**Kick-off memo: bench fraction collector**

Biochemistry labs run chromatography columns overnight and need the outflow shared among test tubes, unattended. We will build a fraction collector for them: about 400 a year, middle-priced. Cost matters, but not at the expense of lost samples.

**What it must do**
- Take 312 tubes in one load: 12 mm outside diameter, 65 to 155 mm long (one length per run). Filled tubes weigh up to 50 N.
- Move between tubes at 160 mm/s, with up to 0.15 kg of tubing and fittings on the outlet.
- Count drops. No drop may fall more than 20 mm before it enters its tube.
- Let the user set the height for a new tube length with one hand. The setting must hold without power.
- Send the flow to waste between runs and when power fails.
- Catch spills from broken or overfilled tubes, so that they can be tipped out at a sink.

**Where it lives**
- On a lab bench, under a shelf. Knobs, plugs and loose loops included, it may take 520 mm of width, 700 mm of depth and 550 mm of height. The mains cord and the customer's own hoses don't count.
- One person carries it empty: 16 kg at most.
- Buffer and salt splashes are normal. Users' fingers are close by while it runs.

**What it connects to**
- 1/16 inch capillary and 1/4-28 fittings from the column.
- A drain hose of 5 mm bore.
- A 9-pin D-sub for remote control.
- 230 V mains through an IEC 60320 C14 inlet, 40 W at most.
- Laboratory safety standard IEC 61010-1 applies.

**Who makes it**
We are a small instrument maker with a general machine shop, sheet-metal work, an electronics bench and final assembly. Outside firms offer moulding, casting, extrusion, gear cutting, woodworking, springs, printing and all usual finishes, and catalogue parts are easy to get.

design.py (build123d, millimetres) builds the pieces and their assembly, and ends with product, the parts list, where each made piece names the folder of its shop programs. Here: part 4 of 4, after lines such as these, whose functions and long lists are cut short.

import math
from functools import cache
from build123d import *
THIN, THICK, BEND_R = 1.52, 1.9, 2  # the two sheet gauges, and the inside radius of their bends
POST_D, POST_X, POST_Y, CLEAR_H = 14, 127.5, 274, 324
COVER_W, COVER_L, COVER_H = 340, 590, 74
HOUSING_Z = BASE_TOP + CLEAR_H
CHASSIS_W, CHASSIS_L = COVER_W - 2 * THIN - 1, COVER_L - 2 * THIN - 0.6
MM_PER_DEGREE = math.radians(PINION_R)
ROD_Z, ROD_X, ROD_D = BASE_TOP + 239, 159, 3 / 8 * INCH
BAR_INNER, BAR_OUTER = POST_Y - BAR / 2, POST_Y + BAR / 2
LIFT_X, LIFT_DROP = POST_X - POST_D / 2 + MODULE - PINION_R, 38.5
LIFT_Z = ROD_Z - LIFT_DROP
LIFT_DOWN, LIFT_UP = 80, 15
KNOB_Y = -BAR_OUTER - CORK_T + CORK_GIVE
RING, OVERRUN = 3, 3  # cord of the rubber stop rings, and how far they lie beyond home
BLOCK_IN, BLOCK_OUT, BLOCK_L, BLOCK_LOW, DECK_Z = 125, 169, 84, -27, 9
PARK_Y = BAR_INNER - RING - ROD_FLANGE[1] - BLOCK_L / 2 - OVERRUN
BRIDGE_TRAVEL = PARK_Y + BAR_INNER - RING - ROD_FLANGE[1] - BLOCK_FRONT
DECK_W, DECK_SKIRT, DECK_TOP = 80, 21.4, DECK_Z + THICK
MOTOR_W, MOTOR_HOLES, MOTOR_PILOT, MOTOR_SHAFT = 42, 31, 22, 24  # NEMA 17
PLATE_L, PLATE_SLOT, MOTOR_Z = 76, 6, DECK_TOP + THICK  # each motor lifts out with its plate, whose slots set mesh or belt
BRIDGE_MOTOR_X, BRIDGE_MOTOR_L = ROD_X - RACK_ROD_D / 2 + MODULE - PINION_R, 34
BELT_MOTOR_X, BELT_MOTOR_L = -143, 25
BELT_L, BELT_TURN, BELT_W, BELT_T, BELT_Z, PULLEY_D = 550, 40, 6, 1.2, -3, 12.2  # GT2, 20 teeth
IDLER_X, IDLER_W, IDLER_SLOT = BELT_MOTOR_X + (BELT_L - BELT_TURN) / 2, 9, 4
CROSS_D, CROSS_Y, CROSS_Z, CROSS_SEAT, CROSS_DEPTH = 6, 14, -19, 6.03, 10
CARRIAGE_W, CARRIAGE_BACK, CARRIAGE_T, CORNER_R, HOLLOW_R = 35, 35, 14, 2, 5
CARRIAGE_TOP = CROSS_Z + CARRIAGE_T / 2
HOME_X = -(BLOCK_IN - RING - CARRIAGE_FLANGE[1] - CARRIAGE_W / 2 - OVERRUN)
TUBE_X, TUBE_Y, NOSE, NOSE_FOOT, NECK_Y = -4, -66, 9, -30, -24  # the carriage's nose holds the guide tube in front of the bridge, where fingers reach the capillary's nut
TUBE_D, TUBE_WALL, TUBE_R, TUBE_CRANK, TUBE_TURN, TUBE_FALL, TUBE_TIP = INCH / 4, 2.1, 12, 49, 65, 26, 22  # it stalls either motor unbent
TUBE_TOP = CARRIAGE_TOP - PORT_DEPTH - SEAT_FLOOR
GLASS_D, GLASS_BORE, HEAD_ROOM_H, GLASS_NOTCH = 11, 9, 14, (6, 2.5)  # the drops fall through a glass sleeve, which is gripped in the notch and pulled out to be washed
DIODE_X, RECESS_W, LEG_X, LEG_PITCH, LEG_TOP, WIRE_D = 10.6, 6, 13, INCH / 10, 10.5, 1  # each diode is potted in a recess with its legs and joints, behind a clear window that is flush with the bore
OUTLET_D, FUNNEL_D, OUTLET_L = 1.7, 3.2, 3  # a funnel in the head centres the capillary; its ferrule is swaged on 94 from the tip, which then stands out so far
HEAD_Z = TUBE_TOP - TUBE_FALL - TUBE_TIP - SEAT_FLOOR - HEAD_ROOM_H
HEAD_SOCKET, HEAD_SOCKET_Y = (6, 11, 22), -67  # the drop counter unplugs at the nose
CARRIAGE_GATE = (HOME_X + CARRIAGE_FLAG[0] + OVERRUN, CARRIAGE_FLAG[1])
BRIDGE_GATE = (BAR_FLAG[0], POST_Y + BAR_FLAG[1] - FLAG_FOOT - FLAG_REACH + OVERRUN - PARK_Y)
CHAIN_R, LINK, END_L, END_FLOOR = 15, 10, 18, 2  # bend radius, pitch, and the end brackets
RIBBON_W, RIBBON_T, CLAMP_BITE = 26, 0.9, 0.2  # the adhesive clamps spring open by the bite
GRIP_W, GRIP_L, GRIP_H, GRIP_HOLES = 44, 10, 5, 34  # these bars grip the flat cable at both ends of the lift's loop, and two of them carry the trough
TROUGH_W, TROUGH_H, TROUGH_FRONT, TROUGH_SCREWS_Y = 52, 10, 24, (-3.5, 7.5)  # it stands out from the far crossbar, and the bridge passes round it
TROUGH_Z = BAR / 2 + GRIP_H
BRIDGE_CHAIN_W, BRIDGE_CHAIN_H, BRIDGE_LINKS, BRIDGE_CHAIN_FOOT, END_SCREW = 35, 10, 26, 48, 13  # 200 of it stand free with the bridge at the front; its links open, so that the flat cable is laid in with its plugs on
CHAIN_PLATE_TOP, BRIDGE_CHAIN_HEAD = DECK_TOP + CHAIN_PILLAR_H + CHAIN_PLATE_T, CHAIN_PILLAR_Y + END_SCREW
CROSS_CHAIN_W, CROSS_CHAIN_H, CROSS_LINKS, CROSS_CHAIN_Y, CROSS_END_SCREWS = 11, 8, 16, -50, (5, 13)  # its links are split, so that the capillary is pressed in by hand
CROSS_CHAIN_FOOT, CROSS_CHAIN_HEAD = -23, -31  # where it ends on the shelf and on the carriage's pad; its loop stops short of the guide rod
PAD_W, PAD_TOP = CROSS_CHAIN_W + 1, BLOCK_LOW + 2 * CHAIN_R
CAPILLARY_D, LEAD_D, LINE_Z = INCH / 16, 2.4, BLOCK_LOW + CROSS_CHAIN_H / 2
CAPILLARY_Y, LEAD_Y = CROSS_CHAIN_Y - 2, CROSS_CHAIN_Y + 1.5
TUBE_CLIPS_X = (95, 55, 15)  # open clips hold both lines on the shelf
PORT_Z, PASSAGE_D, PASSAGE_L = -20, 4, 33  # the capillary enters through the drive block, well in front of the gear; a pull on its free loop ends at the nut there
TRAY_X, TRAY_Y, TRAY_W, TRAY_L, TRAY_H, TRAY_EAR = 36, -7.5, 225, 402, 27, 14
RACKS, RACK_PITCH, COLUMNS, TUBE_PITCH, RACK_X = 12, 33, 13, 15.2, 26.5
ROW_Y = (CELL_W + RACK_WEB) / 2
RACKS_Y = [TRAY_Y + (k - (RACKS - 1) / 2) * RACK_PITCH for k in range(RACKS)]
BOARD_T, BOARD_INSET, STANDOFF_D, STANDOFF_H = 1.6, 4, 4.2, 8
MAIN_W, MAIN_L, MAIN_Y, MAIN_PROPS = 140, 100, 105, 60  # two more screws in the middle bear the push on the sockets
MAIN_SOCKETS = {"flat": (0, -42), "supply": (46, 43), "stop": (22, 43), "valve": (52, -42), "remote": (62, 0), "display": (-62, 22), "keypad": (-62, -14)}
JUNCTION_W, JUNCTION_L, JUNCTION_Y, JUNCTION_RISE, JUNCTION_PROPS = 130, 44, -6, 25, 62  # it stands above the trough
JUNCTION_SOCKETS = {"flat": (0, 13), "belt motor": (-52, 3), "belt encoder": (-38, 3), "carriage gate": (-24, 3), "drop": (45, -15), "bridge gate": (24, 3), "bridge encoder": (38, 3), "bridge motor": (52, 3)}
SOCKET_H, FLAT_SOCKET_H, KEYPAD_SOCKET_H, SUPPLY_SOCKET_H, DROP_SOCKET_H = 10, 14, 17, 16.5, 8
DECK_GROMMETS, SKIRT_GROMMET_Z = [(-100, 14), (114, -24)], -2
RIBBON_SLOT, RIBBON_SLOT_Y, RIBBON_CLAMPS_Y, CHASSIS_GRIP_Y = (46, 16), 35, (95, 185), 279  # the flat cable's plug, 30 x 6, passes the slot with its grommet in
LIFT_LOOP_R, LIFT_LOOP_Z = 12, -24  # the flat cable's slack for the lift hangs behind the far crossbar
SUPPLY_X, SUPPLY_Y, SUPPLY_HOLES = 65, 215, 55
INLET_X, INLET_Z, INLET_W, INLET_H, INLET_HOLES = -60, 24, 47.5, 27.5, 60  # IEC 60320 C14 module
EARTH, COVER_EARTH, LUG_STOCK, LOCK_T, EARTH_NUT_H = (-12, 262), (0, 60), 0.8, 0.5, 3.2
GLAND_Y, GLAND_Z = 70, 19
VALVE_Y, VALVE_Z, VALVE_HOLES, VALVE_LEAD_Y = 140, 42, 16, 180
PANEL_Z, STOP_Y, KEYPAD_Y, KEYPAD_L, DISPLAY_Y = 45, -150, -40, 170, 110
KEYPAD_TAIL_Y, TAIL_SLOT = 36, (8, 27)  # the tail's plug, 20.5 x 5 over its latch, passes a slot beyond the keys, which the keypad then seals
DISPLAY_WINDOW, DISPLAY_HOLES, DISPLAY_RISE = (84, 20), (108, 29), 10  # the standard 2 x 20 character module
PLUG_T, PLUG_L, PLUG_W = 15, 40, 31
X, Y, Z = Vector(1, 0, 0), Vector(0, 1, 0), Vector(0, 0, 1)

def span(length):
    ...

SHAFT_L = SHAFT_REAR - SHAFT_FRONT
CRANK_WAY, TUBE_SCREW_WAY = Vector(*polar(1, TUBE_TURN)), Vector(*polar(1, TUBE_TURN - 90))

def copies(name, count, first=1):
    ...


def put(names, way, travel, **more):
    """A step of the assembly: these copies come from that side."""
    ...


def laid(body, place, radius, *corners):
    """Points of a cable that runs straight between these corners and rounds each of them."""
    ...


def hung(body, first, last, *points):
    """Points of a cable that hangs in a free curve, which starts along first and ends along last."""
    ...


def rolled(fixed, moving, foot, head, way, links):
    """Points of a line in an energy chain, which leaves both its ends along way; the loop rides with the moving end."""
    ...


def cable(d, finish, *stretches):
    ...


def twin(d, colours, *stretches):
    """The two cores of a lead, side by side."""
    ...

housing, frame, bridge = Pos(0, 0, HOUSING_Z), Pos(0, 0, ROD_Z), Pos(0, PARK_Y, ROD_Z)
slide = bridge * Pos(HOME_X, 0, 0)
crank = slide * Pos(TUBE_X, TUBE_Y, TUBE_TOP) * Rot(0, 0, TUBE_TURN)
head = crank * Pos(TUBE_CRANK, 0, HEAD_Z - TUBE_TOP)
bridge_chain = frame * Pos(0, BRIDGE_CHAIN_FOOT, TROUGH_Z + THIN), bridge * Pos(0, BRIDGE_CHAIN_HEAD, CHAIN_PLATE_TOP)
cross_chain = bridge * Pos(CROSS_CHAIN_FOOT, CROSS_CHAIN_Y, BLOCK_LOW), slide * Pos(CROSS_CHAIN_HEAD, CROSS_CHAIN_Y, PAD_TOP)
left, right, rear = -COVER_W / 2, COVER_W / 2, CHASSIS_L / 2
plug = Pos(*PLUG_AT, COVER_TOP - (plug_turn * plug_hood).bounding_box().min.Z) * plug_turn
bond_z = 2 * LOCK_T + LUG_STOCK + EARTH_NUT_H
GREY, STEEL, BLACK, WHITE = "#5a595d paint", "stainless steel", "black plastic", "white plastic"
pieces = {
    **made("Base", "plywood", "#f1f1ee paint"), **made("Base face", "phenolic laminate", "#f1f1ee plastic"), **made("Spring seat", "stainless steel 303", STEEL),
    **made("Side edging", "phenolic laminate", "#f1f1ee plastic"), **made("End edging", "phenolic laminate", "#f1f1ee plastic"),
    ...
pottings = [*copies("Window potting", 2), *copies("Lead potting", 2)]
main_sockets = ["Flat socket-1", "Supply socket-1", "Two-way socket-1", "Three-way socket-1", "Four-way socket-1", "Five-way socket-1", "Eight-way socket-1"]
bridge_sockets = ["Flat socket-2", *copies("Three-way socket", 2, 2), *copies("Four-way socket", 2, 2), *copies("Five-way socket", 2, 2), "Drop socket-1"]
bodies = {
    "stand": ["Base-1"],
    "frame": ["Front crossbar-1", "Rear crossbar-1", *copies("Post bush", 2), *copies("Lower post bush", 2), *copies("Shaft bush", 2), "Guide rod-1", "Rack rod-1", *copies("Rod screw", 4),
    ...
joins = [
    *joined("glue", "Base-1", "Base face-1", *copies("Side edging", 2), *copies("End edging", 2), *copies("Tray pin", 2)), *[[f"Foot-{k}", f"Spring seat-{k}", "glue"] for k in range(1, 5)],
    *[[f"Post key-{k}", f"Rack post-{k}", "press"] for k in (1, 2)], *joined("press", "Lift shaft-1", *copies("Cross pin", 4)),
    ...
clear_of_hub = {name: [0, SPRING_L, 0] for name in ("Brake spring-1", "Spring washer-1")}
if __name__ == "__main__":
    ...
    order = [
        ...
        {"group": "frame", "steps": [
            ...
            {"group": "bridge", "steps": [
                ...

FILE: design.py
                {"put": ["Belt clamp-1"], "path": [[0, -3, 0], [45, 0, 0], [0, -10, 0], [60, 0, 0]]}, put(copies("Clamp screw", 2), -Y, 45),
                # The shelf lies open, so the chain is laid on it with the drop counter's lead in it, and the capillary can be changed by hand
                {"group": "guard", "steps": [put("Belt guard-1", Z, 10), put(copies("Shelf nut", 2), -Z, 10), put(copies("Tube clip", 3), Z, 15), put("Chain rail-1", Z, 15), put(copies("Rail screw", 2), -Z, 12)]},
                put("@guard", -Z, 25), put(copies("Guard screw", 4), -Z, 12), put(copies("Cross chain end", 2), Z, 15), put(copies("Cross chain screw", 4), Z, 20),
                {"group": "drop head", "steps": [
                    put("Drop head-1", Z, 10), put("Drop lamp-1", CRANK_WAY, 12), put("Drop sensor-1", -CRANK_WAY, 12), {"put": pottings, "in_place": "poured"},
                    put("Sleeve ring-1", -Z, 15), put("Glass sleeve-1", -Z, 18), put("Guide tube-1", Z, 15), put("Head screw-1", TUBE_SCREW_WAY, 12), put("Lead clip-1", -Z, 12)]},
                put("@drop head", -Z, 20), put("Tube screw-1", TUBE_SCREW_WAY, 12),
                # The capillary's plain end is threaded out through the drive block; its tip goes down the guide tube until the ferrule stops in the nose
                put("Ferrule-1", X, 12), put("Capillary nut-1", X, 12), put("Ferrule-2", Z, 12), put("Capillary nut-2", Z, 12)]},
            put("@bridge", Z, 10), put("Guide rod-1", -X, 20), put("Bridge stop ring-1", -Y, 15), put("Bridge stop ring-2", Y, 15),
            {"group": "front end", "steps": [put("Front crossbar-1", Z, 10), put("Post bush-1", Z, 20), put("Lower post bush-1", -Z, 20), put("Shaft bush-1", -Y, 10), put("Friction washer-1", -Y, 10)]},
            {"group": "rear end", "steps": [put("Rear crossbar-1", Z, 10), put("Post bush-2", Z, 20), put("Lower post bush-2", -Z, 20), put("Shaft bush-2", Y, 10),
                                            put("Home flag-1", Z, 10), put(copies("Flag screw", 2), Z, 12)]},
            put("@front end", -Y, 15), put("@rear end", Y, 35), put(copies("Rod washer", 2), -Y, 10), put(copies("Rod washer", 2, 3), Y, 10), put(copies("Rod screw", 2), -Y, 35), put(copies("Rod screw", 2, 3), Y, 35),
            {"group": "trough", "steps": [put("Trough-1", Z, 10), put([*copies("Trough nut", 2), *copies("Ribbon clamp", 2, 3)], -Z, 10)]},
            {"group": "waste cup", "steps": [put("Waste cup-1", Z, 10), put("Drain barb-1", Y, 10), put("Cup hanger-1", Y, 20), put(copies("Cup screw", 2), Y, 12)]},
            put("@waste cup", Y, 110), put(copies("Hanger screw", 2), Y, 12),
            put(copies("Ribbon grip", 2, 2), Z, 10), put(copies("Grip pad", 2, 2), Z, 10), put("@trough", Z, 30), put(copies("Trough screw", 4), Z, 25),
            {"group": "bridge board", "steps": [put("Bridge board-1", Z, 10), put(bridge_sockets, Z, 10)]},
            put("@bridge board", Z, 30), put(copies("Bridge board screw", 6), Z, 12), put([*copies("Pillar", 2), *copies("Chain pillar", 2)], Z, 12),
            put("Chain plate-1", Z, 15), put(copies("Chain plate screw", 2), Z, 12), put(copies("Bridge chain end", 2), Z, 15), put(copies("Bridge chain screw", 4), Z, 15),
            put("Hood-1", Z, 60), put(copies("Hood screw", 2), Z, 12)]},
        put("@frame", Z, 180), put(copies("Stop screw", 2), X, 25),
        put("Lift pinion-1", Y, 30), *[put(f"{name}-1", Y, 20) for name in ("Thrust washer", "Spring shim", "Brake spring", "Spring washer")], {"put": ["Lift pinion-2"], "path": [[0, -25, 0], [0, 0, -70]]},
        {"group": "knob", "steps": [put("Lift shaft-1", Z, 10), put(["Knob-1", "Knob hub-1"], -Y, 25), put("Cross pin-1", -X, 40)]},
        put("@knob", -Y, SHAFT_L), put("Cross pin-2", -X, 20, aside=clear_of_hub), put(copies("Cross pin", 2, 3), -X, 20),
        put(copies("Collar", 4), Z, 10),
        {"group": "chassis", "steps": [
            put("Chassis-1", Z, 10), put([*copies("Main standoff", 6), "Earth stud-1", *copies("Ribbon clamp", 2), "Slot grommet-1"], -Z, 20), put(copies("Grip nut", 2), Z, 10),
            put(copies("Cover nut", 2), Y, 10), put([*copies("Cover nut", 2, 3), *copies("Inlet nut", 2)], -Y, 10),
            {"group": "grip", "steps": [put("Ribbon grip-1", Z, 10), put("Grip pad-1", Z, 10)]}, put("@grip", -Z, 10), put(copies("Grip screw", 2), -Z, 15),
            *[put(f"Earth {name}", Z, 20) for name in ("washer-4", "lug-1", "washer-1", "nut-1", "lug-2", "lug-3", "washer-2", "nut-2")],
            put("Supply-1", Z, 50), put(copies("Supply screw", 2), -Z, 12), put("Mains inlet-1", Y, 35), put(copies("Inlet screw", 2), Y, 12), put("Gland-1", X, 12), put("Gland nut-1", -X, 12),
            {"group": "main board", "steps": [put("Main board-1", Z, 10), put(main_sockets, Z, 10)]},
            put("@main board", Z, 45), put(copies("Main board screw", 6), Z, 12)]},
        put("@chassis", Z, 20), put(copies("Post washer", 4), Z, 10), put(copies("Post screw", 4), Z, 20),
        {"group": "cover", "steps": [
            put("Cover-1", Z, 10), put([*copies("Display standoff", 4), "Keypad-1"], -X, 12), put("Earth stud-2", Y, 20),
            *[put(f"Earth {name}", -Y, 20) for name in ("washer-5", "lug-4", "washer-3", "nut-3")],
            put("Display-1", X, 15), put(copies("Display screw", 4), X, 12), put("Stop button-1", -X, 35), put("Stop button nut-1", X, 35),
            put(["Valve-1", "Cover grommet-1"], X, 10), put(copies("Valve screw", 2), -X, 12)]},
        put("@cover", Z, 60), put(copies("Cover washer", 2), -Y, 10), put(copies("Cover washer", 2, 3), Y, 10), put(copies("Cover screw", 2), -Y, 12), put(copies("Cover screw", 2, 3), Y, 12),
        {"put": ["Tray-1"], "path": [[0, 0, 10], [280, 0, 0]]},
        *[{"put": [name], "path": [[0, 0, TRAY_H], [260, 0, 0]]} for name in copies("Rack", RACKS)],
        put(["Plug hood-1", "Plug shell-1"], Z, 20),
    ]

    # Rails
    #   Mains, 100 to 240 V, 0.5 A: inlet module (switch, fuse T1A) -> brown and blue wires -> supply. Earth: inlet -> chassis stud -> supply, and cover stud.
    #   24 V, 2.2 A: supply -> main board (fuse 2 A) -> stop button -> both stepper drivers and the valve. The button cuts these three, and the valve falls back to waste.
    #   5 V, 0.5 A: converter on the main board -> controller, display, encoders, home gates and drop counter.
    # Loads and inputs
    #   Bridge motor 0.8 A and belt motor 0.7 A: one A4988 each -> flat cable -> bridge board -> four-core lead. Neither has a brake.
    #   Two encoders and two home gates: their leads -> bridge board -> flat cable -> inputs of the controller. Pin 1 of both flat sockets is on the right, and the cable has no twist.
    #   Drop counter: plug at the carriage's nose -> lead in the cross chain -> comparator on the bridge board, which trips on a dip of the light -> flat cable -> controller.
    #   Valve, 0.11 A: transistor on the main board -> twin lead. Keypad and display: their own leads. Serial line, start input and event mark: the grey cable.
    # Plugs: on each board, only leads with the same pin-out share a kind
    #   Main board: supply VH 2, valve XH 2, stop button XH 3, display XH 4, grey cable XH 5. Bridge board: home gates XH 3, motors XH 4, encoders XH 5, drop counter PH 4.
    # Every lead goes in with its plugs on, but for the grey cable, whose crimped contacts are pushed into their housing behind the gland
    socket_z, junction_z = STANDOFF_H + BOARD_T + SOCKET_H, DECK_Z + JUNCTION_RISE + BOARD_T + SOCKET_H
    into_main = lambda name, z, top=socket_z: [(MAIN_SOCKETS[name][0], MAIN_SOCKETS[name][1] + MAIN_Y, v) for v in (z, top)]
    into_junction = lambda name, z, top=junction_z: [(JUNCTION_SOCKETS[name][0], JUNCTION_SOCKETS[name][1] + JUNCTION_Y, v) for v in (z, top)]
    terminal = lambda k, x=0: (SUPPLY_X - 49.5 - x, SUPPLY_Y + 20 - 10 * k, THICK + 12)
    inlet_tab = lambda dx, dz, y=0: (INLET_X + dx, rear - 28 - y, INLET_Z + dz)
    (ex, ey), lug_z, cover_lug = EARTH, THICK + LOCK_T + 2, (COVER_EARTH[0] - 14, COVER_L / 2 - THIN - LOCK_T - 1.8, COVER_EARTH[1])
    bond_lug_z = THICK + bond_z + 2
    plug_exit, outlet_z, rise = (plug * Pos(PLUG_T / 2, PLUG_L - 8, 4)).position, HEAD_Z + HEAD_ROOM_H - OUTLET_L, FLAT_SOCKET_H - SOCKET_H
    (gate_x, gate_y), (drop_x, drop_y) = DECK_GROMMETS
    in_bridge_chain = lambda x: rolled("frame", "bridge", *[(end * Pos(x, 0, BRIDGE_CHAIN_H / 2)).position for end in bridge_chain], Y, BRIDGE_LINKS)
    in_cross_chain = lambda y: rolled("bridge", "carriage", *[(end * Pos(0, y - CROSS_CHAIN_Y, CROSS_CHAIN_H / 2)).position for end in cross_chain], -X, CROSS_LINKS)
    under_trough, in_trough, over_plate = TROUGH_Z - RIBBON_T / 2, TROUGH_Z + THIN + BRIDGE_CHAIN_H / 2, CHAIN_PLATE_TOP + BRIDGE_CHAIN_H / 2
    loop_near, loop_far, over_pad = BAR_OUTER + 7, BAR_OUTER + 7 + 2 * LIFT_LOOP_R, PAD_TOP + CROSS_CHAIN_H / 2
    pad_end, wire_z, socket_x = CROSS_CHAIN_HEAD + END_L, TUBE_TOP - TUBE_FALL - TUBE_D / 2 - 2 - HEAD_Z, TUBE_X - NOSE - HEAD_SOCKET[0] / 2
    motor_lead_z, encoder_lead_z, gate_lead_z = junction_z + 8.5, junction_z + 12.5, junction_z + 6
    cables = [
        cable(6.5, "#85878a rubber",  # remote cable
              hung("stand", (1, -0.1, 0.12), -X, plug_exit, (34, -50, 466), (79, -55, 460), (123, -64, 450), (169, -76, 435), (200, -100, 409), (217, -122, 381), (226, -135, 357),
                   (231, -140, 329), (231, -131, 303), (227, -108, 287), (222, -70, 285), (226, -5, 316), (228, 48, 359), (CHASSIS_W / 2 + 30, GLAND_Y, HOUSING_Z + GLAND_Z)),
              laid("stand", housing, 23, (CHASSIS_W / 2 + 20, GLAND_Y, GLAND_Z), (140, GLAND_Y, GLAND_Z), (108, 90, 48), *into_main("remote", 48))),
        cable(RIBBON_T, "grey rubber",  # 20-way flat cable: under the chassis, down the lift's loop, under the trough and through the chain; only its thickness is drawn
              laid("stand", housing, 4, *into_main("flat", 34, socket_z + rise)[::-1], (0, RIBBON_SLOT_Y, 34), (0, RIBBON_SLOT_Y, -5), (0, 55, -5), (0, 80, -RIBBON_T / 2), (0, CHASSIS_GRIP_Y - GRIP_L, -RIBBON_T / 2)),
              laid("stand", housing, 30, (0, CHASSIS_GRIP_Y, -RIBBON_T / 2), (0, loop_far, -RIBBON_T / 2), (0, loop_far, -40)),
              laid("frame", frame, LIFT_LOOP_R, (0, loop_far, LIFT_LOOP_Z + LIFT_LOOP_R), (0, loop_far, LIFT_LOOP_Z), (0, loop_near, LIFT_LOOP_Z), (0, loop_near, 0)),
              laid("frame", frame, 3.5, (0, loop_near, 8), (0, loop_near, under_trough), (0, TROUGH_FRONT - 5, under_trough), (0, TROUGH_FRONT - 5, in_trough), (0, BRIDGE_CHAIN_FOOT - END_L, in_trough)),
              in_bridge_chain(0),
              laid("bridge", bridge, 3.5, (0, BRIDGE_CHAIN_HEAD - END_L, over_plate), *into_junction("flat", over_plate, junction_z + rise))),
        *[cable(BRIDGE_CHAIN_H, BLACK, in_bridge_chain(x)) for x in span(BRIDGE_CHAIN_W - BRIDGE_CHAIN_H)],
        cable(CROSS_CHAIN_H, BLACK, in_cross_chain(CROSS_CHAIN_Y)),
        cable(CAPILLARY_D, "#e8e6dc plastic",  # capillary from the valve through drive block, clips, cross chain, nose and guide tube to the outlet
              hung("stand", X, (-0.1, 0.8, -0.6), (right + 30, VALVE_Y, HOUSING_Z + VALVE_Z), (222, VALVE_Y - 4, HOUSING_Z + VALVE_Z - 1), (256, 80, 374), (281, 40, 350), (287, 10, 306), (286, 10, 247), (284, 40, 209)),
              laid("bridge", bridge, 8, (BLOCK_OUT + 18, CAPILLARY_Y, PORT_Z), (BLOCK_IN - 3, CAPILLARY_Y, PORT_Z), (TUBE_CLIPS_X[0] + 10, CAPILLARY_Y, LINE_Z), (CROSS_CHAIN_FOOT + END_L, CAPILLARY_Y, LINE_Z)),
              in_cross_chain(CAPILLARY_Y),
              laid("carriage", slide, 7, (pad_end, CAPILLARY_Y, over_pad), (TUBE_X, CAPILLARY_Y, over_pad), (TUBE_X, TUBE_Y, over_pad), (TUBE_X, TUBE_Y, CARRIAGE_TOP)),
              laid("carriage", crank, TUBE_R, (0, 0, 0), (0, 0, -TUBE_FALL), (TUBE_CRANK, 0, -TUBE_FALL), (TUBE_CRANK, 0, outlet_z - TUBE_TOP))),
        *[cable(WIRE_D, f"{colour} rubber",  # drop lamp and drop sensor, from their potted legs to their plug
                laid("carriage", head, 4, (s * LEG_X, y, LEG_TOP), (s * LEG_X, y, wire_z + 0.6 * s), *[(0, 9 + y, wire_z + 0.6), (-16, y, wire_z + 0.6)] * (s > 0), (8 - TUBE_CRANK, y, wire_z + 0.6 * s)),
                laid("carriage", slide, 4, (socket_x + 8, HEAD_SOCKET_Y + y, HEAD_Z + wire_z + 0.6 * s), (socket_x + 0.6 * s, HEAD_SOCKET_Y + y, HEAD_Z + wire_z + 0.6 * s), (socket_x + 0.6 * s, HEAD_SOCKET_Y + y, CARRIAGE_TOP - CARRIAGE_T)))
          for s in (-1, 1) for y, colour in zip(span(LEG_PITCH), ("black", "grey"))],
        cable(LEAD_D, "black rubber",  # the drop counter's flexible lead, from the bridge board to its socket
              laid("bridge", bridge, 7.5, *into_junction("drop", motor_lead_z, junction_z - SOCKET_H + DROP_SOCKET_H)[::-1], (drop_x, drop_y, motor_lead_z), (drop_x, drop_y, SKIRT_GROMMET_Z), (drop_x, LEAD_Y, SKIRT_GROMMET_Z),
                   (drop_x, LEAD_Y, LINE_Z), (CROSS_CHAIN_FOOT + END_L, LEAD_Y, LINE_Z)),
              in_cross_chain(LEAD_Y),
              laid("carriage", slide, 7.5, (pad_end, LEAD_Y, over_pad), (TUBE_X + NOSE, LEAD_Y, over_pad), (TUBE_X + NOSE, TUBE_Y - 7, over_pad), (socket_x, TUBE_Y - 4, over_pad),
                   (socket_x, TUBE_Y - 4, CARRIAGE_TOP - CARRIAGE_T + HEAD_SOCKET[2]))),
        cable(2.6, "black rubber", laid("bridge", bridge, 8, (BRIDGE_MOTOR_X - MOTOR_W / 2 - 6, 0, MOTOR_Z + BRIDGE_MOTOR_L - 4.5), (108, 0, MOTOR_Z + BRIDGE_MOTOR_L - 4.5), (84, -1, motor_lead_z), *into_junction("bridge motor", motor_lead_z))),
        cable(2.6, "black rubber", laid("bridge", bridge, 8, (BELT_MOTOR_X + MOTOR_W / 2 + 6, 0, MOTOR_Z + BELT_MOTOR_L - 4.5), (-104, 0, MOTOR_Z + BELT_MOTOR_L - 4.5), (-80, -1, motor_lead_z), *into_junction("belt motor", motor_lead_z))),
        cable(2.2, "grey rubber", laid("bridge", bridge, 8, (BRIDGE_MOTOR_X - 19, 0, MOTOR_Z + BRIDGE_MOTOR_L + 4.5), (112, 0, MOTOR_Z + BRIDGE_MOTOR_L + 4.5), (88, 3, encoder_lead_z), *into_junction("bridge encoder", encoder_lead_z))),
        cable(2.2, "grey rubber", laid("bridge", bridge, 8, (BELT_MOTOR_X + 19, 0, MOTOR_Z + BELT_MOTOR_L + 4.5), (-110, 0, MOTOR_Z + BELT_MOTOR_L + 4.5), (-88, 3, encoder_lead_z), *into_junction("belt encoder", encoder_lead_z))),
        cable(1.6, "grey rubber", laid("bridge", bridge, 5.2, (CARRIAGE_GATE[0] + 3.2, CARRIAGE_GATE[1] - 4.5, 2), (gate_x, gate_y, 2), (gate_x, gate_y, gate_lead_z), *into_junction("carriage gate", gate_lead_z))),
        cable(1.6, "grey rubber", laid("bridge", bridge, 5.2, (BRIDGE_GATE[0] - 4, BRIDGE_GATE[1] - 3.2, DECK_TOP + 6), (BRIDGE_GATE[0] - 4, 18, DECK_TOP + 6), (BRIDGE_GATE[0] - 4, 18, gate_lead_z), *into_junction("bridge gate", gate_lead_z))),
        cable(2.2, "brown rubber", laid("stand", housing, 8, inlet_tab(-14, 7), inlet_tab(-14, 7, 30.4), terminal(0, 20), terminal(0))),  # live
        cable(2.2, "blue rubber", laid("stand", housing, 8, inlet_tab(-14, -7), inlet_tab(-14, -7, 40.4), terminal(1, 20), terminal(1))),  # neutral
        cable(2.2, "#8fb020 rubber", laid("stand", housing, 7.5, inlet_tab(10, 4), inlet_tab(10, 4, 20), (INLET_X + 10, ey - 17, lug_z), (ex - 26, ey, lug_z), (ex - 14, ey, lug_z))),  # earth to the chassis
        cable(2.2, "#8fb020 rubber", laid("stand", housing, 8, (ex, ey - 14, bond_lug_z), (ex, SUPPLY_Y + 20, bond_lug_z), (ex, SUPPLY_Y, THICK + 12), terminal(2))),  # earth to the supply
        cable(2.2, "#8fb020 rubber", laid("stand", housing, 7.5, (ex, ey + 14, bond_lug_z + LUG_STOCK), (ex, ey + 22, bond_lug_z + LUG_STOCK), (ex, ey + 22, 44), (-95, ey + 22, 44), (-95, *cover_lug[1:]), cover_lug)),  # earth to the cover
        *twin(1.8, ("red", "black"), laid("stand", housing, 11, terminal(3.5), terminal(3.5, 16), (SUPPLY_X - 65.5, 170, 40), *into_main("supply", 40, socket_z - SOCKET_H + SUPPLY_SOCKET_H))),  # 24 V
        *twin(1.8, ("red", "red"), laid("stand", housing, 11, (left + 30, STOP_Y, PANEL_Z), (-105, STOP_Y, PANEL_Z), (-105, 20, 54), *into_main("stop", 54))),  # stop button
        cable(2.6, "grey rubber", laid("stand", housing, 9, (left + DISPLAY_RISE + BOARD_T + SOCKET_H, DISPLAY_Y, PANEL_Z), (-125, DISPLAY_Y, PANEL_Z), (-125, 195, PANEL_Z), (-85, 195, PANEL_Z), *into_main("display", PANEL_Z))),
        cable(0.5, "clear", laid("stand", housing, 9, (left, KEYPAD_TAIL_Y, PANEL_Z), (-148, KEYPAD_TAIL_Y, PANEL_Z), (-148, -50, PANEL_Z), (-124, -50, PANEL_Z), (-124, 40, 38), *into_main("keypad", 38, socket_z - SOCKET_H + KEYPAD_SOCKET_H))),  # the keypad's flat tail; only its thickness is drawn
        *twin(1.4, ("black", "black"), laid("stand", housing, 8, (right + 11, VALVE_Y + 9.5, VALVE_Z - 28), (right + 11, VALVE_LEAD_Y, VALVE_Z - 28), (right + 11, VALVE_LEAD_Y, VALVE_Z), (145, VALVE_LEAD_Y, VALVE_Z), (120, 130, 62), *into_main("valve", 62))),
    ]

    outlet = (head * Pos(0, 0, outlet_z - HEAD_Z)).position
    tube = lambda column, rack_number, row: {"carriage": RACK_X + (column - (COLUMNS + 1) / 2) * TUBE_PITCH - outlet.X, "bridge": RACKS_Y[rack_number - 1] + row * ROW_Y - outlet.Y}
    knob_turn = lambda mm: mm / MM_PER_DEGREE

    product = {
        "name": "Pharmacia LKB SuperFrac fraction collector",
        "yearly": 400,
        "pieces": pieces, "bodies": bodies, "joins": joins, "order": order, "cables": cables,
        "joints": [
            {"name": "lift", "type": "slide", "on": "stand", "moves": "frame", "at": [POST_X, -POST_Y, ROD_Z], "axis": [0, 0, 1], "range": [-LIFT_DOWN, LIFT_UP]},
            {"name": "knob", "type": "hinge", "on": "frame", "moves": "knob", "at": [LIFT_X, KNOB_Y, LIFT_Z], "axis": [0, 1, 0], "range": [knob_turn(-LIFT_DOWN), knob_turn(LIFT_UP)], "holds_by": ["Friction washer-1", "Knob-1"]},
            {"name": "bridge", "type": "slide", "on": "frame", "moves": "bridge", "at": [ROD_X, PARK_Y, ROD_Z], "axis": [0, 1, 0], "range": [-BRIDGE_TRAVEL, OVERRUN]},
            {"name": "bridge rotor", "type": "hinge", "on": "bridge", "moves": "bridge rotor", "at": [BRIDGE_MOTOR_X, PARK_Y, ROD_Z], "axis": [0, 0, 1]},
            {"name": "carriage", "type": "slide", "on": "bridge", "moves": "carriage", "at": [HOME_X, PARK_Y - CROSS_Y, ROD_Z + CROSS_Z], "axis": [1, 0, 0], "range": [-OVERRUN, OVERRUN - 2 * HOME_X]},
            {"name": "belt rotor", "type": "hinge", "on": "bridge", "moves": "belt rotor", "at": [BELT_MOTOR_X, PARK_Y, ROD_Z + BELT_Z], "axis": [0, 0, 1]},
            {"name": "idler", "type": "hinge", "on": "bridge", "moves": "idler", "at": [IDLER_X, PARK_Y, ROD_Z + BELT_Z], "axis": [0, 0, 1]},
        ],
        "couples": [
            {"follows": "lift", "drive": "knob", "ratio": MM_PER_DEGREE, "between": ["Rack post-1", "Lift pinion-1"]},
            {"follows": "lift", "drive": "knob", "ratio": MM_PER_DEGREE, "between": ["Rack post-2", "Lift pinion-2"]},
            {"follows": "bridge rotor", "drive": "bridge", "ratio": -1 / MM_PER_DEGREE, "between": ["Bridge pinion-1", "Rack rod-1"]},
            {"follows": "belt rotor", "drive": "carriage", "ratio": 360 / BELT_TURN, "between": ["Pulley-1", "Belt clamp-1"], "belt": "Belt-1"},
            {"follows": "idler", "drive": "belt rotor", "between": ["Idler-1", "Pulley-1"], "belt": "Belt-1"},
        ],
        "stops": [
            *[{"joint": "lift", "at": end, "between": [f"Stop screw-{k}", f"Rack post-{k}"]} for end in (-LIFT_DOWN, LIFT_UP) for k in (1, 2)],
            {"joint": "bridge", "at": -BRIDGE_TRAVEL, "between": ["Rod bush-1", "Bridge stop ring-1"]}, {"joint": "bridge", "at": OVERRUN, "between": ["Rod bush-2", "Bridge stop ring-2"]},
            {"joint": "carriage", "at": -OVERRUN, "between": ["Carriage bush-3", "Carriage stop ring-1"]}, {"joint": "carriage", "at": OVERRUN - 2 * HOME_X, "between": ["Carriage bush-1", "Carriage stop ring-2"]},
        ],
        # Peak: holding torque over the pitch radius, 0.26 N m / 8 mm and 0.15 N m / 6.37 mm; rated: 70% of it, at 160 mm/s
        "drives": [{"joint": "bridge", "by": ["Bridge stator-1", "Bridge rotor-1"], "rated": 22, "peak": 32, "speed": 160},
                   {"joint": "carriage", "by": ["Belt stator-1", "Belt rotor-1"], "rated": 16, "peak": 23, "speed": 160}],
        "tools": [{"on": "Drop head-1", "at": list(outlet), "payload_kg": 0.15}],
        "carries": [{"on": ["Tray-1"], "newtons": 50}],
        "show": [
            {"move": {"knob": knob_turn(-55)}, "seconds": 1},
            {"move": tube(1, 1, -1), "seconds": 2.6},
            *[step for column in (2, 3, 4) for step in ({"move": tube(column, 1, -1), "seconds": 0.2}, {"move": tube(column, 1, -1), "seconds": 0.2})],
            {"move": tube(13, 1, -1), "seconds": 1},
            {"move": tube(13, 1, 1), "seconds": 0.2},
            *[step for column in (12, 11) for step in ({"move": tube(column, 1, 1), "seconds": 0.2}, {"move": tube(column, 1, 1), "seconds": 0.2})],
        ],
        "spec": {"grams": 12500, "volts": 230, "watts": 40},
    }
